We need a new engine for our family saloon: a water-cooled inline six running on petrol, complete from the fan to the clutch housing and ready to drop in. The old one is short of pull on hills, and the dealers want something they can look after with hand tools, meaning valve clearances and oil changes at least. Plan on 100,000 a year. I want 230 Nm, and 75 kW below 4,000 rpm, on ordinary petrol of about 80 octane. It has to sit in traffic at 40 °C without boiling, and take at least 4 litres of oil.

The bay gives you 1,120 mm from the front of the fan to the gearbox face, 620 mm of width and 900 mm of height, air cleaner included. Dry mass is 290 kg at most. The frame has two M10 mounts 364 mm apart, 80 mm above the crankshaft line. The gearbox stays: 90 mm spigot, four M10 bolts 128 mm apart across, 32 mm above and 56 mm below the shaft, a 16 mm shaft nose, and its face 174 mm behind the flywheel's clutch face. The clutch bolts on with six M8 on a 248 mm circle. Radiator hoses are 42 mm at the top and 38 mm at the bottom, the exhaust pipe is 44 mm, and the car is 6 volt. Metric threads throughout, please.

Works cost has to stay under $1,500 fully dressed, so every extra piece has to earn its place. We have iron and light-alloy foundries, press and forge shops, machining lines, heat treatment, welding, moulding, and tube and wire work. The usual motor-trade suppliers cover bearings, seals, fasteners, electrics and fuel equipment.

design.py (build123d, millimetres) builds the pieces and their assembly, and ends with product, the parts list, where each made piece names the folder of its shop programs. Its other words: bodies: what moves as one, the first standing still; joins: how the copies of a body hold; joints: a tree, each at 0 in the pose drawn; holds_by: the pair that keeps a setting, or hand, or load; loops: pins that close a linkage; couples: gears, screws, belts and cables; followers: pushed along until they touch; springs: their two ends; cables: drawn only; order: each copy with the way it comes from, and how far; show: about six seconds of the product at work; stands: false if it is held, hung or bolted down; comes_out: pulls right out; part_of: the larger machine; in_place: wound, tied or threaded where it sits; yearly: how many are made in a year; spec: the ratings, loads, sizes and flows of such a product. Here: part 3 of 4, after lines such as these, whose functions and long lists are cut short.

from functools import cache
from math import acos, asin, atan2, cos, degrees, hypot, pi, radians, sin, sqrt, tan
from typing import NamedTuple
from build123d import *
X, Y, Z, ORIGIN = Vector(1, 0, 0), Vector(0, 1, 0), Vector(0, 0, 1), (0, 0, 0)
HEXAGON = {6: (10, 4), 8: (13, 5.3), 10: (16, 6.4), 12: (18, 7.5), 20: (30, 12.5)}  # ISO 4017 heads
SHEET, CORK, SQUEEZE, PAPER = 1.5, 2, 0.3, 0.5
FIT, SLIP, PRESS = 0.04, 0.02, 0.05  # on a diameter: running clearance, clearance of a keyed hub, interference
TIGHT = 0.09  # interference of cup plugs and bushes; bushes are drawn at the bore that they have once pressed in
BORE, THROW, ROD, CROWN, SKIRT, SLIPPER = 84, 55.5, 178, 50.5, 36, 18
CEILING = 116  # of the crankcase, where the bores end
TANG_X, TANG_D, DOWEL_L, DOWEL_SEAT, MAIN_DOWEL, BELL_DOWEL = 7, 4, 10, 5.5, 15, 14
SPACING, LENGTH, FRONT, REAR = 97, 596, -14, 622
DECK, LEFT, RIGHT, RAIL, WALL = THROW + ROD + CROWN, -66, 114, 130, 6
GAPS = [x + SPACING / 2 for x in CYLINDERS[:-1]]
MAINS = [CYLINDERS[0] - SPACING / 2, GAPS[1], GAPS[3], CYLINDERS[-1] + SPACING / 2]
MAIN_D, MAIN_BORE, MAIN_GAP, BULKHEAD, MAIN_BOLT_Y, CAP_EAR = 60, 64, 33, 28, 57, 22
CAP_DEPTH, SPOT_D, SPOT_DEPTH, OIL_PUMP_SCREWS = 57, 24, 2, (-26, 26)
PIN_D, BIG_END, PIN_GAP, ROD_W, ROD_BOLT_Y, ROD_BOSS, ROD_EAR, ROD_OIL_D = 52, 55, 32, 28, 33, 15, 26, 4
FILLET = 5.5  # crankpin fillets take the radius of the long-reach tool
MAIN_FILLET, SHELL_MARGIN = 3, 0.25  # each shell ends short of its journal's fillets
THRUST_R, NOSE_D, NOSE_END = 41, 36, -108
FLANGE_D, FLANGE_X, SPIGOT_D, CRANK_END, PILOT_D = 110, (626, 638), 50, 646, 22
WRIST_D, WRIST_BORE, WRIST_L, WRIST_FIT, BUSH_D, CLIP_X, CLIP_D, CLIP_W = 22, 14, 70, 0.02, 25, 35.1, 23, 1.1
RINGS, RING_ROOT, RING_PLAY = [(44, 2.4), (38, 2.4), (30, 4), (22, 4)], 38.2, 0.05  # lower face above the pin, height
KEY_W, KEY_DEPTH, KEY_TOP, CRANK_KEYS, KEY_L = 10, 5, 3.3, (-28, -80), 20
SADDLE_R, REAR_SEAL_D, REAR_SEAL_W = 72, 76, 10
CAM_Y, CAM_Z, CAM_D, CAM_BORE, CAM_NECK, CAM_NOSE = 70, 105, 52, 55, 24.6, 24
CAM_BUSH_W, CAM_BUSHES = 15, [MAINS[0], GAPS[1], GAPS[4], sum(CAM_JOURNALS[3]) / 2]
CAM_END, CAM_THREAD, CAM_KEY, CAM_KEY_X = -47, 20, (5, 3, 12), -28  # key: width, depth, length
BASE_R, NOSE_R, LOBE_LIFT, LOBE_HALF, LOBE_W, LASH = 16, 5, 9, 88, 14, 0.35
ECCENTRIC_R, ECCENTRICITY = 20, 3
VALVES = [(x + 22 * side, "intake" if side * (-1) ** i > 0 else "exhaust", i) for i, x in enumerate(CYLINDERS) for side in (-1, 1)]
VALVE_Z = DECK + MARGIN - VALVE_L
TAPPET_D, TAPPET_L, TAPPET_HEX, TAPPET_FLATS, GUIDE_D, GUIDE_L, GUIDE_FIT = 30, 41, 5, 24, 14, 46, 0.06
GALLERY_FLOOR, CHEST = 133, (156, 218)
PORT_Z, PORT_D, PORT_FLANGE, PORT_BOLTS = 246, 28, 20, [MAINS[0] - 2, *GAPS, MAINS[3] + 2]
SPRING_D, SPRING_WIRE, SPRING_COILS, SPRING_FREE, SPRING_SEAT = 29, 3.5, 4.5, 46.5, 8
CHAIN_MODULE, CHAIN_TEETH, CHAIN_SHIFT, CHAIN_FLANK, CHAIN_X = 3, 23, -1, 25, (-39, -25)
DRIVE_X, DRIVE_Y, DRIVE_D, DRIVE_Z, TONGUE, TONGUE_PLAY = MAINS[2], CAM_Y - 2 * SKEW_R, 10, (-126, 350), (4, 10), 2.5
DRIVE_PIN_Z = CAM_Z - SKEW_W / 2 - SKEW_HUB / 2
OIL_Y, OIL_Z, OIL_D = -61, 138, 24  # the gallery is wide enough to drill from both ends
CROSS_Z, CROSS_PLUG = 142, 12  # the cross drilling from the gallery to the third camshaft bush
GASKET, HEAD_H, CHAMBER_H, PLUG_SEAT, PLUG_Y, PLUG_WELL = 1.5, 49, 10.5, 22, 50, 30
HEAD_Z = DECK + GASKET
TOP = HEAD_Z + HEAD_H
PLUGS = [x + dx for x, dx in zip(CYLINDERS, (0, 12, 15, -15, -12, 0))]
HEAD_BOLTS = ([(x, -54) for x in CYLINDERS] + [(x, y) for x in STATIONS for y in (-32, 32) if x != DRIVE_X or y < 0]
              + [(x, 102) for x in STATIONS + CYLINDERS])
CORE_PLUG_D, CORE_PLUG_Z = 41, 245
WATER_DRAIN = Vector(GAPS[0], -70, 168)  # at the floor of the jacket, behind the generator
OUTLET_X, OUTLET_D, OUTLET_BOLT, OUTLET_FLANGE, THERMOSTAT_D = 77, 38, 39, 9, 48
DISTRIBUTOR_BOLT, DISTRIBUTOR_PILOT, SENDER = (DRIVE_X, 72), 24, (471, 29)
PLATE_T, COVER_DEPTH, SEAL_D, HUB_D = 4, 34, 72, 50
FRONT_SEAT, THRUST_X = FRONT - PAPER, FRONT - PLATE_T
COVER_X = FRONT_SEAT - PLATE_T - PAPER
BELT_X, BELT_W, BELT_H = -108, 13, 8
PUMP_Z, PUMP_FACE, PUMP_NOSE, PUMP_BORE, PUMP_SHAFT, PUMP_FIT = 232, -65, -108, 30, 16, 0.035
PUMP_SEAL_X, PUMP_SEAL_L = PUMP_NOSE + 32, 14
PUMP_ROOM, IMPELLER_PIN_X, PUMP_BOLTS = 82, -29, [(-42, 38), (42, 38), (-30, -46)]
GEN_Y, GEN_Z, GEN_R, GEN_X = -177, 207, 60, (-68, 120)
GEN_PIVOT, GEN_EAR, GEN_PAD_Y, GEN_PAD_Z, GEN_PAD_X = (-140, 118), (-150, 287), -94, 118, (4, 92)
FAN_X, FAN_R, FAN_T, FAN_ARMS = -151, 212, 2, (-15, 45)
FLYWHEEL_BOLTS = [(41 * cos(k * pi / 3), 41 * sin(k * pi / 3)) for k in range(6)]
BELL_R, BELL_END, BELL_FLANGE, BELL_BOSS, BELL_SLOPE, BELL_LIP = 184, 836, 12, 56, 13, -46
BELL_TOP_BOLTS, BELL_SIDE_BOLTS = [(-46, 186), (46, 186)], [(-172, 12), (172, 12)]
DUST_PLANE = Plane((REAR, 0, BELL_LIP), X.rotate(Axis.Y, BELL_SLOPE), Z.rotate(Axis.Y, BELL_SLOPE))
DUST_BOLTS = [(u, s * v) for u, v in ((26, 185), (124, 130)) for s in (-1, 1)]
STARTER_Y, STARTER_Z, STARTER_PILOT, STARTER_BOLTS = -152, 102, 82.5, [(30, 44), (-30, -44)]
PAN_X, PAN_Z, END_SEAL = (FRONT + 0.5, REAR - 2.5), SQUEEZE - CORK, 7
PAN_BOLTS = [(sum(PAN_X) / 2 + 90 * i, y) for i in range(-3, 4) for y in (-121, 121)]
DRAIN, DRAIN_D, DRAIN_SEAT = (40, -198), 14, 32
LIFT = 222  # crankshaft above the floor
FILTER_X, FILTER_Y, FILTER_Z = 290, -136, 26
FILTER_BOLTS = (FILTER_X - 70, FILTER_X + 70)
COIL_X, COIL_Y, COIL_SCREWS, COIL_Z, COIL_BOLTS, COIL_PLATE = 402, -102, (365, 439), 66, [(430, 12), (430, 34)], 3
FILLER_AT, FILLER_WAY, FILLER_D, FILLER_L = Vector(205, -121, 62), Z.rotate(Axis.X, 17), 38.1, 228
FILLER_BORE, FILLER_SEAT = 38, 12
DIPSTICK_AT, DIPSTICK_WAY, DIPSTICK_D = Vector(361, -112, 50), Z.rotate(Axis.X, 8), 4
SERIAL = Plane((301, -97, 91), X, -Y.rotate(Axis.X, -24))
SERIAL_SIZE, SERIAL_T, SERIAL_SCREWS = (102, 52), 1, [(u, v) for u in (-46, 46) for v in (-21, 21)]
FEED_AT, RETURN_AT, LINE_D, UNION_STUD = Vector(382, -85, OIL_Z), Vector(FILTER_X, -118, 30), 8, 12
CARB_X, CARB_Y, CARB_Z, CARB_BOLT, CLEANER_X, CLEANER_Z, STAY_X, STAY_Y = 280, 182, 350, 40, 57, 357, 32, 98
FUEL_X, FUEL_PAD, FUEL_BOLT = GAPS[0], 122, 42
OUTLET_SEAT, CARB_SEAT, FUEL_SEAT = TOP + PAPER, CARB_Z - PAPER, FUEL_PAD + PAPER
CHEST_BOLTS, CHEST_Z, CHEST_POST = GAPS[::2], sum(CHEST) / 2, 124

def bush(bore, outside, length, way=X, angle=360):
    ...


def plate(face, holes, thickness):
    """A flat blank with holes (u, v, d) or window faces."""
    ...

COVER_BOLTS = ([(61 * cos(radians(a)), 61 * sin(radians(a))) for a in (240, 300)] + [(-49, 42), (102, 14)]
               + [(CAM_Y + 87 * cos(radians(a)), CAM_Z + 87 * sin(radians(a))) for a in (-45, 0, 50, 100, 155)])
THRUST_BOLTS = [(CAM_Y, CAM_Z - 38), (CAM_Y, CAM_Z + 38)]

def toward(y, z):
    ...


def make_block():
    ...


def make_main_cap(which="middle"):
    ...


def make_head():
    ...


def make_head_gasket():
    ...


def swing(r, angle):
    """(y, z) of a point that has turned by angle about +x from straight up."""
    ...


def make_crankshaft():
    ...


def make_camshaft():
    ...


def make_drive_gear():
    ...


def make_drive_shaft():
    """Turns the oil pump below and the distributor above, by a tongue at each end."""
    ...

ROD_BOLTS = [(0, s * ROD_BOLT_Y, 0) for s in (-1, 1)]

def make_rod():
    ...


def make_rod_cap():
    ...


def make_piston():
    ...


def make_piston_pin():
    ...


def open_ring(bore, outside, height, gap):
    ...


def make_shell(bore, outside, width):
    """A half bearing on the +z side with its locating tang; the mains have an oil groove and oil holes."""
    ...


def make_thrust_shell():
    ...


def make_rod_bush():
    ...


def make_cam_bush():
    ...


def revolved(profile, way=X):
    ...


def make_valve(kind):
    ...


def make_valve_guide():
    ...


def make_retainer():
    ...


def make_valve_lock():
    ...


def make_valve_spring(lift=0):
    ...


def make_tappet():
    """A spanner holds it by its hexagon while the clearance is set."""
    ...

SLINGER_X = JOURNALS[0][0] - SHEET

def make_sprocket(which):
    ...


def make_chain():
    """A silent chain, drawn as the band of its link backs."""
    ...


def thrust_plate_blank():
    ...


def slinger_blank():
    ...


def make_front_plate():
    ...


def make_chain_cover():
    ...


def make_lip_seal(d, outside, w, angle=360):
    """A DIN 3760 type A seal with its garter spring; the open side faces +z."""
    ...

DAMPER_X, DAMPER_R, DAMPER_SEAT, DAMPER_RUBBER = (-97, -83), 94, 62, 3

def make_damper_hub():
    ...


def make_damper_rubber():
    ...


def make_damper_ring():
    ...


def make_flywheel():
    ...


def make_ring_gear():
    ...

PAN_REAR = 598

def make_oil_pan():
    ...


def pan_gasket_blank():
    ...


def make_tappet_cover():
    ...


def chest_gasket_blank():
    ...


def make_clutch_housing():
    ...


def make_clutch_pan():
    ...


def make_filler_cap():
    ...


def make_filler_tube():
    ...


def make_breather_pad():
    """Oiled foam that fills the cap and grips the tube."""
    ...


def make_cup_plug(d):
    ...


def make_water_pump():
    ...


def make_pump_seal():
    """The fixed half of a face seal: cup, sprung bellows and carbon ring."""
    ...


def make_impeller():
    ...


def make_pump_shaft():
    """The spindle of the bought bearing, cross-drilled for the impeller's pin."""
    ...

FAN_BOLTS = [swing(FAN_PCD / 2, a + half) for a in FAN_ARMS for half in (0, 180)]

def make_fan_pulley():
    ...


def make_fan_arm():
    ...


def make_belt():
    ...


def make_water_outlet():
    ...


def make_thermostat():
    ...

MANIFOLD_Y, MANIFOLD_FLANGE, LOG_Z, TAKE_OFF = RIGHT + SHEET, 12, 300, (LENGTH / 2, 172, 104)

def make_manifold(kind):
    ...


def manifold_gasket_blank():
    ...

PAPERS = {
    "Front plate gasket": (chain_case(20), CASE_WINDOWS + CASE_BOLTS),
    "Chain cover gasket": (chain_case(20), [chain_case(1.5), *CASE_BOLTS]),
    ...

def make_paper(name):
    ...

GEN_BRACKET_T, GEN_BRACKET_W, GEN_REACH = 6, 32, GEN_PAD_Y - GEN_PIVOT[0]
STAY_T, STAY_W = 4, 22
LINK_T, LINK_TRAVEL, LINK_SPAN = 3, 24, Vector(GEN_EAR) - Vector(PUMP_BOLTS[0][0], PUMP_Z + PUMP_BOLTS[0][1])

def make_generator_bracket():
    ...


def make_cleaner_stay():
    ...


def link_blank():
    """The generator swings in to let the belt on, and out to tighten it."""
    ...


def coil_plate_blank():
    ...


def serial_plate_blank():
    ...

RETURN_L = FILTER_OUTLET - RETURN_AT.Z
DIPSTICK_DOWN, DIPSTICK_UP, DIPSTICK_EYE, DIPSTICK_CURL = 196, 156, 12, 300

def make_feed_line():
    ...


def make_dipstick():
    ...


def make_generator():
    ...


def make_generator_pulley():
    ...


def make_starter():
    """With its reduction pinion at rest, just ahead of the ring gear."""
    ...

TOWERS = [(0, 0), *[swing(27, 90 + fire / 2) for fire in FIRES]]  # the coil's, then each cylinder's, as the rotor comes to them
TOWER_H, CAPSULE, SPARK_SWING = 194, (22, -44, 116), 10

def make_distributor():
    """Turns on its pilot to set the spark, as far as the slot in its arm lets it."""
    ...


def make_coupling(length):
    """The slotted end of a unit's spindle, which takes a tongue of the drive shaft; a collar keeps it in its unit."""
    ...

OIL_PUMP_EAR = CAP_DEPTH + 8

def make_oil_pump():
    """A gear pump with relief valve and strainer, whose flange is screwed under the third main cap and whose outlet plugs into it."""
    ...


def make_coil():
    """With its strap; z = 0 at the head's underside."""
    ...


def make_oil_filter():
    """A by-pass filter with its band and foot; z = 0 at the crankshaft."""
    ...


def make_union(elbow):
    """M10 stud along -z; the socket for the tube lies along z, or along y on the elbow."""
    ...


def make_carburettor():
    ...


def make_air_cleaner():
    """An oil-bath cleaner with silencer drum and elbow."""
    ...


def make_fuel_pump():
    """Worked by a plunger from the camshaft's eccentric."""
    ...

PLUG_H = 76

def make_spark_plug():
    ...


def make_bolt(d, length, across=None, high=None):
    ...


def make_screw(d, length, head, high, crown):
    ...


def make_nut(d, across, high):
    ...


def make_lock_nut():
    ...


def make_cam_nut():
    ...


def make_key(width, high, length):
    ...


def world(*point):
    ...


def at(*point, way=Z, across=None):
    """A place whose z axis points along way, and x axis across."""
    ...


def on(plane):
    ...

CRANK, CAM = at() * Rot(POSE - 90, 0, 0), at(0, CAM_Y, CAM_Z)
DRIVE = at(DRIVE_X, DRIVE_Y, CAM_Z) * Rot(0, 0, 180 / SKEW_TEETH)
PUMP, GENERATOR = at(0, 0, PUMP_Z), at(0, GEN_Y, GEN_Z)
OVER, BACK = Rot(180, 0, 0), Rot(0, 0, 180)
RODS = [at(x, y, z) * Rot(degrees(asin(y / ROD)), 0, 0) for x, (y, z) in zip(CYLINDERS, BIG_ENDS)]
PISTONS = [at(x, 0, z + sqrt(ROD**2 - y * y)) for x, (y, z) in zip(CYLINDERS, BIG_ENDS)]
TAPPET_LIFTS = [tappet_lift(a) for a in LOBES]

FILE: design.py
VALVE_LIFTS = [max(lift - LASH, 0) for lift in TAPPET_LIFTS]
TAPPETS = [at(x, CAM_Y, CAM_Z + BASE_R + lift) for (x, _, _), lift in zip(VALVES, TAPPET_LIFTS)]
STEMS = [at(x, CAM_Y, VALVE_Z + lift) for (x, _, _), lift in zip(VALVES, VALVE_LIFTS)]
CHEST_SEAT = Plane((LENGTH / 2, RIGHT - PAN_Z, CHEST_Z), X, -Y)
ADJUSTER = VALVE_Z - LASH - HEXAGON[8][1] - CAM_Z - BASE_R

# Name: diameter, length, and where the head bears, with z out of the work
HEX_BOLTS = {
    "Head bolt": (10, 70, [at(x, y, TOP) for x, y in HEAD_BOLTS]),
    "Main bolt": (12, 45, [at(x, s * MAIN_BOLT_Y, -CAP_EAR, way=-Z) for x in MAINS[::3] for s in (-1, 1)]),
    "Tappet screw": (8, 20, [place * Pos(0, 0, ADJUSTER) for place in TAPPETS]),
    "Thrust bolt": (8, 16, [at(THRUST_X, y, z, way=-X) for y, z in THRUST_BOLTS]),
    "Cover bolt": (8, 16, [at(COVER_X - SHEET, y, z, way=-X) for y, z in COVER_BOLTS]),
    "Damper bolt": (20, 40, [at(NOSE_END - 6, 0, 0, way=-X)]),
    "Flywheel bolt": (10, 25, [CRANK * Pos(FLANGE_X[1] + 13, y, z) * Rot(0, 90, 0) for y, z in FLYWHEEL_BOLTS]),
    "Pan bolt": (8, 12, [at(x, y, PAN_Z - SHEET, way=-Z) for x, y in PAN_BOLTS]),
    "Housing bolt": (10, 70, [at(REAR + BELL_BOSS, y, z, way=X) for y, z in BELL_TOP_BOLTS]),
    "Housing side bolt": (8, 30, [at(REAR - BELL_FLANGE, y, z, way=-X) for y, z in BELL_SIDE_BOLTS]),
    "Clutch pan bolt": (6, 12, [on(DUST_PLANE) * Pos(u, v, -SHEET) * OVER for u, v in DUST_BOLTS]),
    "Tappet cover bolt": (8, 12, [at(x, RIGHT - PAN_Z + 10, CHEST_Z, way=Y) for x in CHEST_BOLTS]),
    "Carburettor bolt": (8, 20, [at(CARB_X + s * CARB_BOLT, CARB_Y, CARB_Z + 8) for s in (-1, 1)]),
    "Fuel pump bolt": (8, 20, [at(FUEL_X + s * FUEL_BOLT, FUEL_SEAT + 8, CAM_Z, way=Y) for s in (-1, 1)]),
    "Outlet bolt": (8, 20, [at(OUTLET_X + s * OUTLET_BOLT, 0, OUTLET_SEAT + OUTLET_FLANGE) for s in (-1, 1)]),
    "Distributor bolt": (8, 16, [at(*DISTRIBUTOR_BOLT, TOP + 6)]),
    "Stay bolt": (8, 16, [at(STAY_X, STAY_Y, TOP + STAY_T), at(STAY_X, CARB_Y, CLEANER_Z - STAY_T, way=-Z)]),
    "Pump bolt": (8, 65, [at(PUMP_FACE - LINK_T * (k == 0), y, PUMP_Z + z, way=-X) for k, (y, z) in enumerate(PUMP_BOLTS)]),
    "Fan bolt": (8, 16, [at(FAN_X - 2 * FAN_T, y, PUMP_Z + z, way=-X) for y, z in FAN_BOLTS]),
    "Bracket bolt": (8, 16, [at(x, GEN_PAD_Y - GEN_BRACKET_T, GEN_PAD_Z, way=-Y) for x in GEN_PAD_X]),
    "Generator bolt": (8, 25, [at(GEN_X[0] - 8, *GEN_PIVOT, way=-X), at(GEN_X[1] + 7, *GEN_PIVOT, way=X), at(GEN_X[0] - 8, *GEN_EAR, way=-X)]),
    "Starter bolt": (10, 20, [at(REAR - BELL_FLANGE - 10, STARTER_Y + y, STARTER_Z + z, way=-X) for y, z in STARTER_BOLTS]),
    "Filter bolt": (8, 16, [at(x, LEFT - 3, HEAD_Z + FILTER_Z, way=-Y) for x in FILTER_BOLTS]),
    "Coil plate bolt": (8, 16, [at(x, LEFT - COIL_PLATE, HEAD_Z + z, way=-Y) for x, z in COIL_BOLTS]),
}
GENERATOR_NUTS = [at(GEN_X[0] + GEN_BRACKET_T, *GEN_PIVOT, way=X), at(GEN_X[1] - GEN_BRACKET_T, *GEN_PIVOT, way=-X), at(GEN_X[0] + LINK_T, *GEN_EAR, way=X)]


def every(places, piece):
    return [place * piece for place in places]


def bolts(name):
    d, length, places = HEX_BOLTS[name]
    return every(places, make_bolt(d, length))


def stems(kind):
    return [place for place, (_, k, _) in zip(STEMS, VALVES) if k == kind]


if __name__ == "__main__":
    assembly = Compound(children=[
        at() * make_block(),  # Block-1
        *every([at(x, LEFT - 5, CORE_PLUG_Z, way=Y) for x in GAPS], make_cup_plug(CORE_PLUG_D)),  # Core plug
        *every([at(FRONT + 1, OIL_Y, OIL_Z, way=X), at(REAR - 1, OIL_Y, OIL_Z, way=-X)], make_cup_plug(OIL_D)),  # Gallery plug
        at(REAR - 1, CAM_Y, CAM_Z, way=-X) * make_cup_plug(CAM_BORE),  # Cam plug-1
        at(CAM_BUSHES[2], RIGHT - 1, CROSS_Z, way=-Y) * make_cup_plug(CROSS_PLUG),  # Cross plug-1
        at(WATER_DRAIN, way=-Y) * make_bolt(10, 12),  # Water drain plug-1
        *every([at(x, 0, 0) for x in MAINS[1:3]], make_main_cap()),  # Main cap
        at(MAINS[0], 0, 0) * make_main_cap("front"),  # Front cap-1
        at(MAINS[3], 0, 0) * make_main_cap("rear"),  # Rear cap-1
        *every([at(MAINS[k], 0, 0) * half for k in (0, 2, 3) for half in (Pos(), OVER)], make_shell(MAIN_D, MAIN_BORE, MAIN_GAP - 2 * (MAIN_FILLET + SHELL_MARGIN))),  # Main shell
        *every([at(MAINS[1], 0, 0) * half for half in (Pos(), OVER)], make_thrust_shell()),  # Thrust shell
        *every([at(REAR - 1, 0, 0, way=-X, across=-Y) * half for half in (Pos(), BACK)], make_lip_seal(MAIN_D - FIT, REAR_SEAL_D - FIT, 8, 180)),  # Rear seal
        *every([at(x, s * MAIN_BOLT_Y, -DOWEL_L / 2) for x in MAINS for s in (-1, 1)], bush(12.5, MAIN_DOWEL, DOWEL_L, Z)),  # Cap dowel
        *bolts("Main bolt"),  # Main bolt
        *every([at(x, s * MAIN_BOLT_Y, -CAP_DEPTH, way=-Z) for x in MAINS[1:3] for s in (-1, 1)], make_screw(12, 80, 18, 12, 1.2)),  # Long main bolt
        CRANK * make_crankshaft(),  # Crankshaft-1
        *every([CRANK * Pos(x, NOSE_D / 2 - KEY_DEPTH, 0) * Rot(-90, 0, 0) for x in CRANK_KEYS], make_key(KEY_W, 8, KEY_L)),  # Crank key
        CRANK * Pos(SLINGER_X, 0, 0) * Rot(0, 90, 0) * plate(*slinger_blank(), SHEET),  # Slinger-1
        CRANK * make_sprocket("crank"),  # Crank sprocket-1
        CRANK * make_damper_hub(),  # Damper hub-1
        at(DAMPER_X[0], 0, 0) * make_damper_rubber(),  # Damper rubber-1
        at(DAMPER_X[0], 0, 0) * make_damper_ring(),  # Damper ring-1
        at(NOSE_END - 2, 0, 0, way=-X) * bush(22, 60, 4, Z),  # Damper washer-1
        *bolts("Damper bolt"),  # Damper bolt
        CRANK * make_flywheel(),  # Flywheel-1
        CRANK * make_ring_gear(),  # Ring gear-1
        *bolts("Flywheel bolt"),  # Flywheel bolt
        at(CRANK_END, 0, 0, way=-X) * bush(16, PILOT_D + TIGHT, 20, Z),  # Pilot bush-1
        *every(RODS, make_rod()),  # Rod
        *every([place * OVER for place in RODS], make_rod_cap()),  # Rod cap
        *every([place * half for place in RODS for half in (Pos(), OVER)], make_shell(PIN_D, BIG_END, PIN_GAP - 2 * (FILLET + SHELL_MARGIN))),  # Rod shell
        *every([place * OVER * Pos(0, y, ROD_EAR) for place in RODS for _, y, _ in ROD_BOLTS], make_screw(8 - SLIP / 2, 45, 13, 8, 0.8)),  # Rod screw
        *every([place * Pos(-ROD_W / 2, 0, ROD) for place in RODS], make_rod_bush()),  # Rod bush
        *every(PISTONS, make_piston()),  # Piston
        *every(PISTONS, make_piston_pin()),  # Piston pin
        *every([place * Rot(0, s * 90, 0) * Pos(0, 0, CLIP_X + 0.05) for place in PISTONS for s in (-1, 1)], open_ring(17, CLIP_D, 1, 5)),  # Circlip
        *every([place * Pos(0, 0, z) * Rot(0, 0, 180 * k) for place in PISTONS for k, (z, _) in enumerate(RINGS[:2])], open_ring(77, BORE - 0.02, RINGS[0][1], 0.4)),  # Compression ring
        *every([place * Pos(0, 0, z) * Rot(0, 0, 180 * k) for place in PISTONS for k, (z, _) in enumerate(RINGS[2:])], open_ring(77, BORE - 0.02, RINGS[2][1], 0.4)),  # Oil ring
        CAM * make_camshaft(),  # Camshaft-1
        *every([CAM * Pos(x, 0, 0) * (Pos() if x != CAM_BUSHES[2] else OVER) for x in CAM_BUSHES], make_cam_bush()),  # Cam bush
        at(THRUST_X, CAM_Y, CAM_Z, way=X, across=Y) * plate(*thrust_plate_blank(), PLATE_T),  # Thrust plate-1
        *bolts("Thrust bolt"),  # Thrust bolt
        CAM * Pos(CAM_KEY_X, CAM_NOSE / 2 - CAM_KEY[1], 0) * Rot(-90, 0, 0) * make_key(CAM_KEY[0], CAM_KEY[0], CAM_KEY[2]),  # Cam key-1
        CAM * make_sprocket("cam"),  # Cam sprocket-1
        at(CHAIN_X[0], CAM_Y, CAM_Z, way=-X) * make_cam_nut(),  # Cam nut-1
        at() * make_chain(),  # Timing chain-1
        *every(TAPPETS, make_tappet()),  # Tappet
        *bolts("Tappet screw"),  # Tappet screw
        *every([place * Pos(0, 0, TAPPET_L) for place in TAPPETS], make_nut(8, 13, 4)),  # Lock nut
        *every(stems("intake"), make_valve("intake")),  # Intake valve
        *every(stems("exhaust"), make_valve("exhaust")),  # Exhaust valve
        *every([at(x, CAM_Y, PORT_Z - GUIDE_L) for x, _, _ in VALVES], make_valve_guide()),  # Valve guide
        *every(STEMS, make_retainer()),  # Retainer
        *every([place * half for place in STEMS for half in (Pos(), BACK)], make_valve_lock()),  # Valve lock
        *every([place * Pos(0, 0, SPRING_SEAT) for place, lift in zip(STEMS, VALVE_LIFTS) if not lift], make_valve_spring()),  # Valve spring
        *every([place * Pos(0, 0, SPRING_SEAT) for place, lift in zip(STEMS, VALVE_LIFTS) if lift], make_valve_spring(max(VALVE_LIFTS))),  # Open valve spring
        DRIVE * make_drive_gear(),  # Drive gear-1
        DRIVE * make_drive_shaft(),  # Drive shaft-1
        DRIVE * Pos(-9, 0, DRIVE_PIN_Z - CAM_Z) * bush(1.8, 3, 18),  # Drive pin-1
        at(DRIVE_X, 0, 0) * make_oil_pump(),  # Oil pump-1
        *every([at(DRIVE_X, y, -OIL_PUMP_EAR, way=-Z) for y in OIL_PUMP_SCREWS], make_screw(8, 20, 13, 8, 0.8)),  # Oil pump screw
        DRIVE * Pos(0, 0, DRIVE_Z[0] + TONGUE[1] - TONGUE_PLAY - CAM_Z) * OVER * make_coupling(27.4),  # Oil pump spindle-1
        at(FRONT_SEAT, 0, 0, way=X, across=Y) * make_paper("Front plate gasket"),  # Front plate gasket-1
        at(FRONT_SEAT, 0, 0, way=X, across=Y) * make_front_plate(),  # Front plate-1
        at(COVER_X, 0, 0, way=X, across=Y) * make_paper("Chain cover gasket"),  # Chain cover gasket-1
        at(COVER_X, 0, 0, way=X, across=Y) * make_chain_cover(),  # Chain cover-1
        at(COVER_X - COVER_DEPTH - 12.5, 0, 0, way=X) * make_lip_seal(HUB_D, SEAL_D, 8),  # Front seal-1
        *bolts("Cover bolt"),  # Cover bolt
        at(0, 0, PAN_Z) * make_oil_pan(),  # Oil pan-1
        *every([at(0, 0, -CORK), at(sum(PAN_X), 0, -CORK) * BACK], plate(*pan_gasket_blank(), CORK)),  # Pan gasket
        *every([at(x, 0, 0) * OVER for x in (PAN_X[0], PAN_X[1] - END_SEAL)], bush(2 * SADDLE_R + FIT, 2 * (SADDLE_R + END_SEAL), END_SEAL, angle=180)),  # Pan end seal
        *bolts("Pan bolt"),  # Pan bolt
        at(PAN_REAR - SHEET, DRAIN[0], DRAIN[1] + PAN_Z, way=-X) * make_nut(DRAIN_D, 22, 11),  # Drain nut-1
        at(PAN_REAR, DRAIN[0], DRAIN[1] + PAN_Z, way=X) * make_bolt(DRAIN_D, 12, 22, 6),  # Drain plug-1
        *every([at(REAR - DOWEL_L / 2, y, z) for y, z in BELL_SIDE_BOLTS], bush(9, BELL_DOWEL, DOWEL_L)),  # Housing dowel
        at() * make_clutch_housing(),  # Clutch housing-1
        *bolts("Housing bolt"),  # Housing bolt
        *bolts("Housing side bolt"),  # Housing side bolt
        at() * make_clutch_pan(),  # Clutch pan-1
        *bolts("Clutch pan bolt"),  # Clutch pan bolt
        at(0, 0, DECK) * make_head_gasket(),  # Head gasket-1
        at(0, 0, HEAD_Z) * make_head(),  # Head-1
        *bolts("Head bolt"),  # Head bolt
        *every([at(x, PLUG_Y, HEAD_Z + PLUG_SEAT) for x in PLUGS], make_spark_plug()),  # Spark plug
        at(SENDER[0], LEFT, HEAD_Z + SENDER[1], way=-Y) * make_bolt(12, 15, 21, 6).fuse(Solid.make_cylinder(4, 12)),  # Temperature sender-1
        at(OUTLET_X, 0, TOP) * make_paper("Outlet gasket"),  # Outlet gasket-1
        at(OUTLET_X, 0, OUTLET_SEAT) * make_thermostat(),  # Thermostat-1
        at(OUTLET_X, 0, OUTLET_SEAT) * make_water_outlet(),  # Water outlet-1
        *bolts("Outlet bolt"),  # Outlet bolt
        on(CHEST_SEAT) * plate(*chest_gasket_blank(), CORK),  # Tappet cover gasket-1
        on(CHEST_SEAT) * make_tappet_cover(),  # Tappet cover-1
        *bolts("Tappet cover bolt"),  # Tappet cover bolt
        at(0, MANIFOLD_Y, 0, way=-Y, across=X) * plate(*manifold_gasket_blank(), SHEET),  # Manifold gasket-1
        at() * make_manifold("intake"),  # Intake manifold-1
        at() * make_manifold("exhaust"),  # Exhaust manifold-1
        *every([at(x, MANIFOLD_Y + MANIFOLD_FLANGE, PORT_Z, way=Y) for x in PORT_BOLTS], make_screw(8, 25, 13, 8, 0.8)),  # Manifold screw
        at(CARB_X, CARB_Y, CARB_SEAT) * make_paper("Carburettor gasket"),  # Carburettor gasket-1
        at(CARB_X, CARB_Y, CARB_Z) * make_carburettor(),  # Carburettor-1
        *bolts("Carburettor bolt"),  # Carburettor bolt
        at(STAY_X, STAY_Y, TOP, across=Y) * make_cleaner_stay(),  # Cleaner stay-1
        at(CLEANER_X, CARB_Y, CLEANER_Z) * make_air_cleaner(),  # Air cleaner-1
        *bolts("Stay bolt"),  # Stay bolt
        at(FUEL_X, FUEL_PAD, CAM_Z, way=Y) * make_paper("Fuel pump gasket"),  # Fuel pump gasket-1
        at(FUEL_X, FUEL_SEAT, CAM_Z) * make_fuel_pump(),  # Fuel pump-1
        at(FUEL_X, CAM_Y + ECCENTRIC_R, CAM_Z) * revolved([(0, 0), (0, 5.98), (60, 5.98), (60, 0)], Y),  # Fuel pump plunger-1
        *bolts("Fuel pump bolt"),  # Fuel pump bolt
        at(FRONT_SEAT, 0, PUMP_Z, way=X, across=Y) * make_paper("Water pump gasket"),  # Water pump gasket-1

        PUMP * make_water_pump(),  # Water pump-1
        PUMP * Pos(PUMP_NOSE, 0, 0) * bush(PUMP_SHAFT + 0.1, PUMP_BORE + PRESS, 30),  # Pump bearing-1
        PUMP * make_pump_shaft(),  # Pump shaft-1

        PUMP * Pos(PUMP_SEAL_X, 0, 0) * make_pump_seal(),  # Pump seal-1
        PUMP * Pos(PUMP_SEAL_X + PUMP_SEAL_L, 0, 0) * bush(PUMP_SHAFT - PUMP_FIT, 26, 5),  # Pump seal seat-1
        PUMP * make_impeller(),  # Impeller-1
        PUMP * Pos(IMPELLER_PIN_X, 0, -12) * bush(1.8, 3, 24, Z),  # Impeller pin-1
        PUMP * make_fan_pulley(),  # Fan pulley-1
        *bolts("Pump bolt"),  # Pump bolt
        *every([at(FAN_X - k * FAN_T, 0, PUMP_Z, way=-X, across=Vector(0, *swing(1, a))) for k, a in enumerate(FAN_ARMS)], make_fan_arm()),  # Fan arm
        *bolts("Fan bolt"),  # Fan bolt
        at() * make_belt(),  # Fan belt-1
        at(0, GEN_PAD_Y, GEN_PAD_Z, way=-Y, across=X) * make_generator_bracket(),  # Generator bracket-1
        *bolts("Bracket bolt"),  # Bracket bolt
        at(PUMP_FACE, PUMP_BOLTS[0][0], PUMP_Z + PUMP_BOLTS[0][1], way=-X, across=toward(LINK_SPAN.X, LINK_SPAN.Y)) * plate(*link_blank(), LINK_T),  # Generator link-1
        GENERATOR * make_generator(),  # Generator-1
        GENERATOR * make_generator_pulley(),  # Generator pulley-1
        *bolts("Generator bolt"),  # Generator bolt
        *every(GENERATOR_NUTS, make_lock_nut()),  # Generator nut
        at(0, STARTER_Y, STARTER_Z) * make_starter(),  # Starter-1
        *bolts("Starter bolt"),  # Starter bolt
        at(DRIVE_X, DRIVE_Y, TOP) * make_distributor(),  # Distributor-1
        DRIVE * Pos(0, 0, DRIVE_Z[1] - TONGUE[1] + TONGUE_PLAY - CAM_Z) * make_coupling(31.9),  # Distributor spindle-1
        *bolts("Distributor bolt"),  # Distributor bolt
        at(0, LEFT, HEAD_Z, way=-Y, across=X) * plate(*coil_plate_blank(), COIL_PLATE),  # Coil plate-1
        *bolts("Coil plate bolt"),  # Coil plate bolt
        at(COIL_X, COIL_Y, HEAD_Z) * make_coil(),  # Coil-1
        *every([at(x, LEFT - COIL_PLATE - 2, HEAD_Z + COIL_Z, way=-Y) for x in COIL_SCREWS], make_screw(6, 12, 12, 4.6, 3)),  # Coil screw
        *every([at(x, LEFT, HEAD_Z + COIL_Z, way=Y) for x in COIL_SCREWS], make_nut(6, 10, 5.2)),  # Coil nut
        at(FILTER_X, FILTER_Y, 0) * make_oil_filter(),  # Oil filter-1
        *bolts("Filter bolt"),  # Filter bolt
        at(FEED_AT, way=-Y, across=X) * make_union(False),  # Union-1
        at(RETURN_AT, way=-Y, across=X) * make_union(True),  # Elbow union-1
        at() * make_feed_line(),  # Feed line-1
        at(FILTER_X, FILTER_Y, RETURN_AT.Z + 8) * bush(LINE_D - 2, LINE_D, RETURN_L, Z),  # Return line-1
        at(FILLER_AT - FILLER_WAY * FILLER_SEAT, way=FILLER_WAY) * make_filler_tube(),  # Filler tube-1
        at(FILLER_AT + FILLER_WAY * (FILLER_L - FILLER_SEAT - 22), way=FILLER_WAY) * make_breather_pad(),  # Breather pad-1
        at(FILLER_AT + FILLER_WAY * (FILLER_L - FILLER_SEAT - 27), way=-FILLER_WAY) * make_filler_cap(),  # Filler cap-1
        at(DIPSTICK_AT, way=DIPSTICK_WAY, across=X) * make_dipstick(),  # Dipstick-1
        at(DIPSTICK_AT, way=DIPSTICK_WAY) * bush(DIPSTICK_D - 0.2, 14, 6, Z),  # Dipstick collar-1
        on(SERIAL) * plate(*serial_plate_blank(), SERIAL_T),  # Serial plate-1
        *every([on(SERIAL) * Pos(u, v, SERIAL_T) for u, v in SERIAL_SCREWS], make_screw(3, 6, 5.6, 2.4, 1.5)),  # Plate screw
    ])


# The product
def copies(name, *numbers):
    """Name-1, Name-2, ...: the given numbers, or all bolts of that name."""
    return [f"{name}-{n}" for n in numbers or range(1, len(HEX_BOLTS[name][2]) + 1)]


def one(*names):
    return [f"{name}-1" for name in names]


def nth(name, i, each):
    """The copies that belong to cylinder or valve i."""
    return copies(name, *range(i * each + 1, (i + 1) * each + 1))


def count(name, n):
    return copies(name, *range(1, n + 1))


def made(material, finish, *names):
    return {name: {"folder": name.lower().replace(" ", "_"), "material": material, "finish": finish} for name in names}


def bought(what, material, finish, **more):
    return {"bought": what, "material": material, "finish": finish, **more}


def thread(d, pitch, start, end, male=True):
    return [{"male": male, "d": d, "pitch": pitch, "from": start, "to": end}]


def put(names, way, travel=None, **more):
    """An assembly step from one side, or along a list of moves."""
    return {"put": names, **({"from": way, "travel": travel} if travel else {"path": way}), **more}


def group(name, first, *steps):
    return {"group": name, "steps": [{"put": first}, *steps]}


def screw_in(name, *numbers, then=None):
    _, length, places = HEX_BOLTS[name]
    way = places[numbers[0] - 1 if numbers else 0].z_axis.direction
    return put(copies(name, *numbers), [way * (length + 1), then]) if then else put(copies(name, *numbers), way, length + 2)


GREY, BLACK, STEEL = "#8d9094 paint", "#1b1c1e paint", "bright steel"
SIX, TWELVE = range(6), range(12)
VALVE_NAMES = [f"{kind.capitalize()} valve-{i + 1}" for _, kind, i in VALVES]
SPRING_NAMES = [f"{'Open valve' if lift else 'Valve'} spring-{sum(bool(v) == bool(lift) for v in VALVE_LIFTS[:j + 1])}" for j, lift in enumerate(VALVE_LIFTS)]
ROD_TOPS = [[f"Rod-{i + 1}", f"Rod bush-{i + 1}", f"Rod shell-{2 * i + 1}"] for i in SIX]
PISTON_SETS = [[f"Piston-{i + 1}", *nth("Compression ring", i, 2), *nth("Oil ring", i, 2)] for i in SIX]
UP_ROD = [place.z_axis.direction for place in RODS]
CAPS = ["Front cap-1", "Main cap-1", "Main cap-2", "Rear cap-1"]
UPPER_SHELLS, LOWER_SHELLS = (["Main shell-1", "Thrust shell-1", "Main shell-3", "Main shell-5"], ["Main shell-2", "Thrust shell-2", "Main shell-4", "Main shell-6"])
KEY_WAY = CRANK.y_axis.direction


def piston_steps(i):
    (piston, *rings), (rod, bush_, _), clips = PISTON_SETS[i], ROD_TOPS[i], nth("Circlip", i, 2)
    bench = group(f"piston {i + 1}", [rod], put([bush_], X, 35), put([piston], Z, 70), put([f"Piston pin-{i + 1}"], X, 80), put(clips[:1], -X, 15), put(clips[1:], X, 15),
                  *[put([ring], Z, 40) for ring in rings[::-1]])
    return bench, put([f"@piston {i + 1}"], [Z * (LIFT + CEILING - CROWN - 0.5 - PISTONS[i].position.Z), X * 8 * (-1) ** i, Z * -130])


def big_end_steps(i):
    """The upper shell is rolled in round the crankpin."""
    away = [UP_ROD[i] * -35, Z * -90]
    return (put(ROD_TOPS[i][2:], away, turn={"at": RODS[i].position, "axis": X, "angle": -180}), put([f"Rod shell-{2 * i + 2}"], away), put([f"Rod cap-{i + 1}"], away),
            put(nth("Rod screw", i, 2), -UP_ROD[i], 60))


def lead(start, out, crest, along, end, d=6, finish="#c9c5ba rubber", down=-Z, body="distributor"):
    return {"d": d, "finish": finish, "through": [[body, world(*start), out], ["frame", world(*crest), along], ["frame", world(*end), down]]}


def plug_lead(i):
    x, y = DRIVE_X + TOWERS[i + 1][0], DRIVE_Y + TOWERS[i + 1][1]
    crest, along = [((300, 20, 560), -X), ((315, 60, 556), -X), ((345, 10, 562), -X), ((365, 75, 552), -X), ((440, 10, 548), X), ((470, 55, 540), X)][i]
    return lead((x, y, TOP + TOWER_H), Z, crest, along, (PLUGS[i], PLUG_Y, HEAD_Z + PLUG_SEAT + PLUG_H))


# Round the exhaust manifold's front end and under the air cleaner, so that it stays on when the manifold comes off
FUEL_PIPE = [((FUEL_X - 34, FUEL_SEAT + 46, CAM_Z - 70), -X), ((40, 200, 90), Z), ((-30, 200, 170), Z), ((-30, 200, 300), Z),
             ((5, 200, 338), X), ((150, 200, 338), X), ((184, CARB_Y, 400), Z), ((CARB_X - 76, CARB_Y, CARB_Z + 108), X)]


product = {
    "name": "Inline six side-valve car engine",
    "yearly": 100000,
    "pieces": {
        **made("cast iron", GREY, "Block", "Head", "Clutch housing", "Water pump", "Intake manifold", "Exhaust manifold"),
        **made("cast iron", "#55585c paint", "Water outlet", "Damper hub", "Damper ring", "Fan pulley"),
        **made("cast iron", "cast iron", "Main cap", "Front cap", "Rear cap", "Flywheel", "Impeller", "Valve guide", "Cam sprocket"),
        **made("steel C45", "steel", "Crankshaft", "Camshaft", "Rod", "Rod cap", "Ring gear", "Crank sprocket", "Drive shaft", "Thrust plate"),
        **made("case-hardening steel 16MnCr5", STEEL, "Piston pin", "Tappet", "Drive gear"),
        **made("alloy steel 42CrMo4", STEEL, "Intake valve"),
        **made("stainless steel 420", STEEL, "Exhaust valve"),
        **made("aluminium A356", "aluminium", "Piston"),
        **made("sintered steel", "steel", "Retainer"),
        **made("spring steel", "blackened steel", "Valve spring", "Open valve spring"),
        **made("steel DC01", "#64676b paint", "Oil pan", "Front plate", "Tappet cover", "Generator link"),
        **made("steel DC01", BLACK, "Chain cover", "Clutch pan", "Fan arm", "Filler cap", "Coil plate"),
        **made("structural steel S355", BLACK, "Cleaner stay"),
        **made("mild steel S235", BLACK, "Generator bracket"),
        **made("steel DC01", "steel", "Slinger"),
        **made("mild steel S235", BLACK, "Filler tube"),
        **made("mild steel S235", "zinc steel", "Feed line", "Return line", "Dipstick"),
        **made("copper", "copper", "Head gasket", "Manifold gasket"),
        **made("cork", "#a47a4c cork", "Pan gasket", "Tappet cover gasket"),
        **made("rubber NBR", "black rubber", "Damper rubber"),
        **made("aluminium 5052-H32", "#303236 paint", "Serial plate"),
        **made("card", "#7d766a card", *PAPERS),
        **{name: {"bought": f"ISO4017 M{d}x{length}"} for name, (d, length, _) in HEX_BOLTS.items()},
        "Rod screw": bought("fitted connecting rod screw M8 x 45, class 12.9", "steel", "blackened steel", threads=thread(8, 1.25, Z * -(ROD_EAR + DOWEL_SEAT - 2), Z * -45)),
        "Long main bolt": {"bought": "ISO4762 M12x80"},  # socket heads, to turn beside the drive shaft and the pump's outlet
        "Oil pump screw": {"bought": "ISO4762 M8x20"},
        "Manifold screw": {"bought": "ISO4762 M8x25"},
        "Coil screw": {"bought": "ISO7045 M6x12"},
        "Coil nut": {"bought": "ISO4032 M6"},
        "Lock nut": {"bought": "ISO4035 M8"},
        "Generator nut": {"bought": "ISO7040 M8"},
        "Cam nut": bought("slotted round nut DIN 1804 M20 x 1.5", "steel", STEEL, threads=thread(CAM_THREAD, 1.5, ORIGIN, Z * (CHAIN_X[0] - CAM_END), False)),
        "Drain nut": bought("weld nut DIN 929 M14 x 1.5", "mild steel S235", "steel", threads=thread(DRAIN_D, 1.5, ORIGIN, Z * 11, False)),
        "Drain plug": bought("sump plug M14 x 1.5 with copper ring", "steel", "zinc steel", threads=thread(DRAIN_D, 1.5, ORIGIN, Z * -12)),
        "Water drain plug": bought("screw plug M10 with copper ring", "brass", "brass", threads=thread(10, 1.5, ORIGIN, Z * -12)),
        "Plate screw": {"bought": "ISO7045 M3x6"},
        "Damper washer": bought("large washer 22 x 60 x 4", "steel", "zinc steel"),
        "Core plug": bought("cup core plug 41", "steel", GREY),
        "Gallery plug": bought("cup core plug 24", "steel", "zinc steel"),
        "Cross plug": bought("cup core plug 12", "steel", "zinc steel"),
        "Cam plug": bought("cup core plug 55", "steel", "zinc steel"),
        "Main shell": bought("half bearing shell 60 x 64 x 26.5, lead bronze on steel", "bronze", "tin"),
        "Thrust shell": bought("flanged half bearing shell 60 x 64 x 33, lead bronze on steel", "bronze", "tin"),
        "Rod shell": bought("half bearing shell 52 x 55 x 20.5, lead bronze on steel", "bronze", "tin"),
        "Rod bush": bought("small-end bush 22 x 25 x 28 with oil hole", "phosphor bronze", "bronze"),
        "Cam bush": bought("lined camshaft bush 52 x 55 x 15", "bronze", "tin"),
        "Pilot bush": bought("sintered bush 16 x 22 x 20", "sintered bronze", "bronze"),
        "Compression ring": bought("compression piston ring 84 x 2.4", "cast iron", "blackened steel", flexible=True),
        "Oil ring": bought("oil control piston ring 84 x 4", "cast iron", "blackened steel", flexible=True),
        "Circlip": bought("bore circlip DIN 472 22 x 1, groove 23 x 1.1", "spring steel", "blackened steel", flexible=True),
        "Valve lock": bought("half valve collet for an 8.7 stem", "steel", "blackened steel"),
        "Crank key": bought("parallel key DIN6885 A 10 x 8 x 20", "steel C45", STEEL),
        "Cam key": bought("parallel key DIN6885 A 5 x 5 x 12", "steel C45", STEEL),
        "Drive pin": bought("spring pin ISO 8752 3 x 18", "spring steel", "blackened steel"),
        "Impeller pin": bought("spring pin ISO 8752 3 x 24, stainless", "stainless spring steel 301", STEEL),
        "Cap dowel": bought("split ring dowel 15 x 10 for M12", "spring steel", "blackened steel"),
        "Housing dowel": bought("split ring dowel 14 x 10 for M8", "spring steel", "blackened steel"),
        "Timing chain": bought("silent timing chain, 3/8 inch pitch, 62 links, 14 wide", "steel", "blackened steel"),
        "Fan belt": bought("V-belt A, 13 x 8, 1030 long inside", "rubber", "#3a3a3c rubber", flexible=True),
        "Front seal": bought("rotary shaft seal 50 x 72 x 8, type A, nbr", "rubber NBR", "black rubber"),
        "Rear seal": bought("half of a split shaft seal 60 x 76 x 8, nbr", "rubber NBR", "black rubber"),
        **{name: bought("water pump face seal 16 x 30, carbon on ceramic, 2 bar", "stainless steel 304", STEEL) for name in ("Pump seal", "Pump seal seat")},
        "Pan end seal": bought("half-round sump end seal 144 x 7 x 7", "rubber NBR", "black rubber"),
        "Breather pad": bought("oil-proof foam breather element 62 x 30", "foam", "grey foam"),
        "Dipstick collar": bought("rubber dipstick collar 4 x 14 x 6", "rubber NBR", "black rubber"),
        "Pump bearing": bought("water pump bearing with integral shaft 16 x 30", "bearing steel 100Cr6", STEEL),
        "Pump shaft": bought("water pump bearing with integral shaft 16 x 30", "bearing steel 100Cr6", STEEL),
        "Thermostat": bought("bellows thermostat 48, opens at 72 C", "brass", "brass", grams=70),
        "Temperature sender": bought("water temperature sender M12", "brass", "zinc steel", threads=thread(12, 1.75, ORIGIN, Z * -15)),
        "Spark plug": bought("spark plug M14 x 1.25 with terminal", "ceramic", "#e4e2dc ceramic", grams=60, threads=thread(14, 1.25, ORIGIN, Z * -11)),
        "Union": bought("straight union M10 for 8 mm tube", "brass", "zinc steel", threads=thread(10, 1.5, ORIGIN, Z * -UNION_STUD)),
        "Elbow union": bought("elbow union M10 for 8 mm tube", "brass", "zinc steel", threads=thread(10, 1.5, ORIGIN, Z * -UNION_STUD)),
        "Generator": bought("car generator 6 V 45 A with fan and pulley", "steel", BLACK, grams=9000),
        "Generator pulley": bought("car generator 6 V 45 A with fan and pulley", "steel", "#55585c paint", grams=1100),
        "Starter": bought("starter motor 6 V 1 kW", "steel", BLACK, grams=9500),
        "Distributor": bought("six-cylinder distributor with vacuum advance", "steel", BLACK, grams=1900),
        "Distributor spindle": bought("six-cylinder distributor with vacuum advance", "steel", STEEL),
        "Coil": bought("ignition coil 6 V with strap", "steel", BLACK, grams=900),
        "Oil pump": bought("gear oil pump 3 bar with relief valve and strainer", "cast iron", "cast iron", grams=2200),
        "Oil pump spindle": bought("gear oil pump 3 bar with relief valve and strainer", "steel", STEEL),
        "Oil filter": bought("by-pass oil filter with band", "steel", BLACK, grams=1600),
        "Fuel pump": bought("mechanical diaphragm fuel pump with plunger", "zinc", "zinc", grams=1100),
        "Fuel pump plunger": bought("mechanical diaphragm fuel pump with plunger", "steel", STEEL),
        "Carburettor": bought("downdraught carburettor 40, venturi 34, with automatic choke", "zinc", "#b4b6b8 zinc", grams=2000),
        "Air cleaner": bought("oil-bath air cleaner with elbow", "steel", BLACK, grams=3200, threads=thread(8, 1.25, (STAY_X - CLEANER_X, 0, 0), (STAY_X - CLEANER_X, 0, 14), False)),
    },
    "bodies": {
        "frame": one("Block"),
        "crank": [*one("Crankshaft", "Slinger", "Crank sprocket", "Damper hub", "Damper rubber", "Damper ring", "Damper washer", "Damper bolt", "Flywheel", "Ring gear", "Pilot bush"),
                  *count("Crank key", 2), *copies("Flywheel bolt")],
        "cam": one("Camshaft", "Cam key", "Cam sprocket", "Cam nut"),
        "drive": one("Drive gear", "Drive shaft", "Drive pin", "Oil pump spindle", "Distributor spindle"),
        "fan": [*one("Pump shaft", "Pump seal seat", "Impeller", "Impeller pin", "Fan pulley"), *count("Fan arm", 2), *copies("Fan bolt")],
        "generator": one("Generator pulley"),
        "plunger": one("Fuel pump plunger"),
        "distributor": one("Distributor"),
        "dipstick": one("Dipstick", "Dipstick collar"),
        "filler cap": one("Filler cap", "Breather pad"),
        **{f"rod {i + 1}": [*ROD_TOPS[i], f"Rod cap-{i + 1}", f"Rod shell-{2 * i + 2}", *nth("Rod screw", i, 2)] for i in SIX},
        **{f"piston {i + 1}": [*PISTON_SETS[i], f"Piston pin-{i + 1}", *nth("Circlip", i, 2)] for i in SIX},
        **{f"tappet {j + 1}": [f"{name}-{j + 1}" for name in ("Tappet", "Tappet screw", "Lock nut")] for j in TWELVE},
        **{f"valve {j + 1}": [VALVE_NAMES[j], f"Retainer-{j + 1}", *nth("Valve lock", j, 2)] for j in TWELVE},
    },
    "joins": [
        *[[name, "Block-1", "press"] for name in count("Core plug", 5) + count("Gallery plug", 2) + count("Cam bush", 4) + count("Valve guide", 12) + one("Cam plug", "Cross plug", "Filler tube")],
        *[[name, "Block-1", "press"] for name in count("Cap dowel", 8) + count("Housing dowel", 2)],
        ["Rear seal-1", "Block-1", "glue"], ["Rear seal-2", "Rear cap-1", "glue"],  # these and the end seals are bedded in sealant and nipped by cap and pan
        *[[name, cap, "glue"] for name, cap in zip(count("Pan end seal", 2), CAPS[::3])],
        *[[f"Rod bush-{i + 1}", f"Rod-{i + 1}", "press"] for i in SIX],
        *[[name, f"Piston-{i + 1}", "snap"] for i in SIX for name in PISTON_SETS[i][1:] + nth("Circlip", i, 2)],
        *[[*one(a, b), how] for a, b, how in (
            ("Ring gear", "Flywheel", "press"), ("Pilot bush", "Crankshaft", "press"), ("Damper rubber", "Damper hub", "press"), ("Damper ring", "Damper rubber", "press"),
            ("Drive pin", "Drive gear", "press"), ("Drive pin", "Drive shaft", "press"), ("Front seal", "Chain cover", "press"), ("Drain nut", "Oil pan", "weld"),
            ("Pump bearing", "Water pump", "press"), ("Pump seal", "Water pump", "press"), ("Pump seal seat", "Pump shaft", "press"), ("Impeller", "Pump shaft", "press"), ("Fan pulley", "Pump shaft", "press"),
            ("Impeller pin", "Impeller", "press"), ("Impeller pin", "Pump shaft", "press"),
            ("Breather pad", "Filler cap", "press"), ("Dipstick collar", "Dipstick", "press"),
            ("Feed line", "Union", "crimp"), ("Feed line", "Oil filter", "crimp"), ("Return line", "Elbow union", "crimp"), ("Return line", "Oil filter", "crimp"))],  # compression fittings
    ],

    "joints": [
        {"name": "crank", "type": "hinge", "on": "frame", "moves": "crank", "at": world(MAINS[1], 0, 0), "axis": X},
        {"name": "cam", "type": "hinge", "on": "frame", "moves": "cam", "at": world(MAINS[1], CAM_Y, CAM_Z), "axis": X},
        {"name": "drive", "type": "hinge", "on": "frame", "moves": "drive", "at": DRIVE.position, "axis": Z},
        {"name": "fan", "type": "hinge", "on": "frame", "moves": "fan", "at": world(BELT_X, 0, PUMP_Z), "axis": X},
        {"name": "generator", "type": "hinge", "on": "frame", "moves": "generator", "at": world(GEN_X[0], GEN_Y, GEN_Z), "axis": X},
        {"name": "spark", "type": "hinge", "on": "frame", "moves": "distributor", "at": world(DRIVE_X, DRIVE_Y, TOP), "axis": Z, "range": [-SPARK_SWING, SPARK_SWING],
         "holds_by": one("Distributor bolt", "Distributor")},
        {"name": "dipstick", "type": "slide", "on": "frame", "moves": "dipstick", "at": world(DIPSTICK_AT), "axis": DIPSTICK_WAY, "range": [0, DIPSTICK_DOWN + 4], "comes_out": True},
        {"name": "filler cap", "type": "slide", "on": "frame", "moves": "filler cap", "at": world(FILLER_AT + FILLER_WAY * (FILLER_L - FILLER_SEAT)), "axis": FILLER_WAY, "range": [0, 35],
         "comes_out": True, "holds_by": one("Breather pad", "Filler tube")},
        {"name": "plunger", "type": "slide", "on": "frame", "moves": "plunger", "at": world(FUEL_X, FUEL_PAD, CAM_Z), "axis": Y, "range": [-ECCENTRICITY, ECCENTRICITY]},
        *[{"name": f"rod {i + 1}", "type": "hinge", "on": "crank", "moves": f"rod {i + 1}", "at": RODS[i].position, "axis": X} for i in SIX],
        *[{"name": f"piston {i + 1}", "type": "slide", "on": "frame", "moves": f"piston {i + 1}", "at": place.position, "axis": Z,
           "range": [LIFT + ROD + s * THROW - place.position.Z for s in (-1, 1)]} for i, place in enumerate(PISTONS)],
        *[{"name": f"tappet {j + 1}", "type": "slide", "on": "frame", "moves": f"tappet {j + 1}", "at": TAPPETS[j].position, "axis": Z, "range": [-lift, LOBE_LIFT - lift]} for j, lift in enumerate(TAPPET_LIFTS)],
        *[{"name": f"valve {j + 1}", "type": "slide", "on": "frame", "moves": f"valve {j + 1}", "at": STEMS[j].position, "axis": Z, "range": [-lift, LOBE_LIFT - LASH - lift]} for j, lift in enumerate(VALVE_LIFTS)],
    ],
    "loops": [{"between": [f"rod {i + 1}", f"piston {i + 1}"], "at": PISTONS[i].position, "axis": X} for i in SIX],
    "couples": [
        {"follows": "cam", "drive": "crank", "ratio": 0.5, "between": one("Cam sprocket", "Crank sprocket"), "belt": "Timing chain-1"},
        {"follows": "drive", "drive": "cam", "ratio": 1, "between": one("Drive gear", "Camshaft")},
        {"follows": "fan", "drive": "crank", "between": one("Fan pulley", "Damper hub"), "belt": "Fan belt-1"},
        {"follows": "generator", "drive": "crank", "between": one("Generator pulley", "Damper hub"), "belt": "Fan belt-1"},
    ],
    "followers": [
        {"joint": "plunger", "between": one("Fuel pump plunger", "Camshaft"), "toward": -1},
        *[{"joint": f"tappet {j + 1}", "between": [f"Tappet-{j + 1}", "Camshaft-1"], "toward": -1} for j in TWELVE],
        *[{"joint": f"valve {j + 1}", "between": [VALVE_NAMES[j], f"Tappet screw-{j + 1}"], "toward": -1} for j in TWELVE],
    ],
    "springs": [{"copy": SPRING_NAMES[j], "from": [f"valve {j + 1}", STEMS[j].position + Z * SPRING_SEAT], "to": ["frame", world(VALVES[j][0], CAM_Y, CHEST[1])]} for j in TWELVE],
    "cables": [  # the battery and the leads to starter, generator, coil and sender belong to the car, and the block is their return
        *[plug_lead(i) for i in SIX],
        lead((DRIVE_X, DRIVE_Y, TOP + TOWER_H), Z, (402, -10, 592), -Y, (COIL_X, COIL_Y, HEAD_Z + 166)),
        lead((DRIVE_X - 46, DRIVE_Y, TOP + 118), -X, (358, -30, 448), -Y, (COIL_X - 17, COIL_Y, HEAD_Z + 140), 3),
        # Vacuum and fuel pipes
        lead((DRIVE_X + CAPSULE[0], DRIVE_Y + CAPSULE[1] - 27, TOP + CAPSULE[2]), -Y, (340, -20, 408), -X, (CARB_X - 10, CARB_Y - 36, CARB_Z + 24), 4, "zinc steel", Y),
        {"d": 7, "finish": "zinc steel", "through": [["frame", world(*point), way] for point, way in FUEL_PIPE]},
    ],
    "order": [
        {"put": one("Block")},
        put(count("Core plug", 5), -Y, 20), put(["Gallery plug-1"], -X, 15), put(["Gallery plug-2"], X, 15), put(one("Cross plug"), Y, 15), put(one("Water drain plug"), -Y, 15),
        put(["Cam bush-2"], -X, 240), put(["Cam bush-1"], -X, 40), put(["Cam bush-3"], X, 150), put(["Cam bush-4"], X, 60),
        put(one("Camshaft"), -X, 620), put(one("Cam plug"), X, 15),
        *[step for j in TWELVE for step in (group(f"tappet {j + 1}", [f"Tappet-{j + 1}"], put([f"Lock nut-{j + 1}"], Z, 10), screw_in("Tappet screw", j + 1)),
                                               put([f"@tappet {j + 1}"], [Z * (36 - TAPPET_LIFTS[j]), Y * 70]))],
        put(count("Retainer", 12), Y, 70), put(SPRING_NAMES, Y, 70), put(count("Valve guide", 12), Z, 95), put(VALVE_NAMES, Z, 125),
        *[put([f"Valve lock-{2 * j + k}"], [X * way, Y * 70], aside={f"Retainer-{j + 1}": Z * 8}) for j in TWELVE for k, way in ((1, 8), (2, -8))],
        put(one("Drive gear"), [Y * -16, X * 35, Z * -130]), put(one("Drive shaft"), Z, 420), put(one("Drive pin"), [DRIVE.x_axis.direction * 30, Z * -110]),
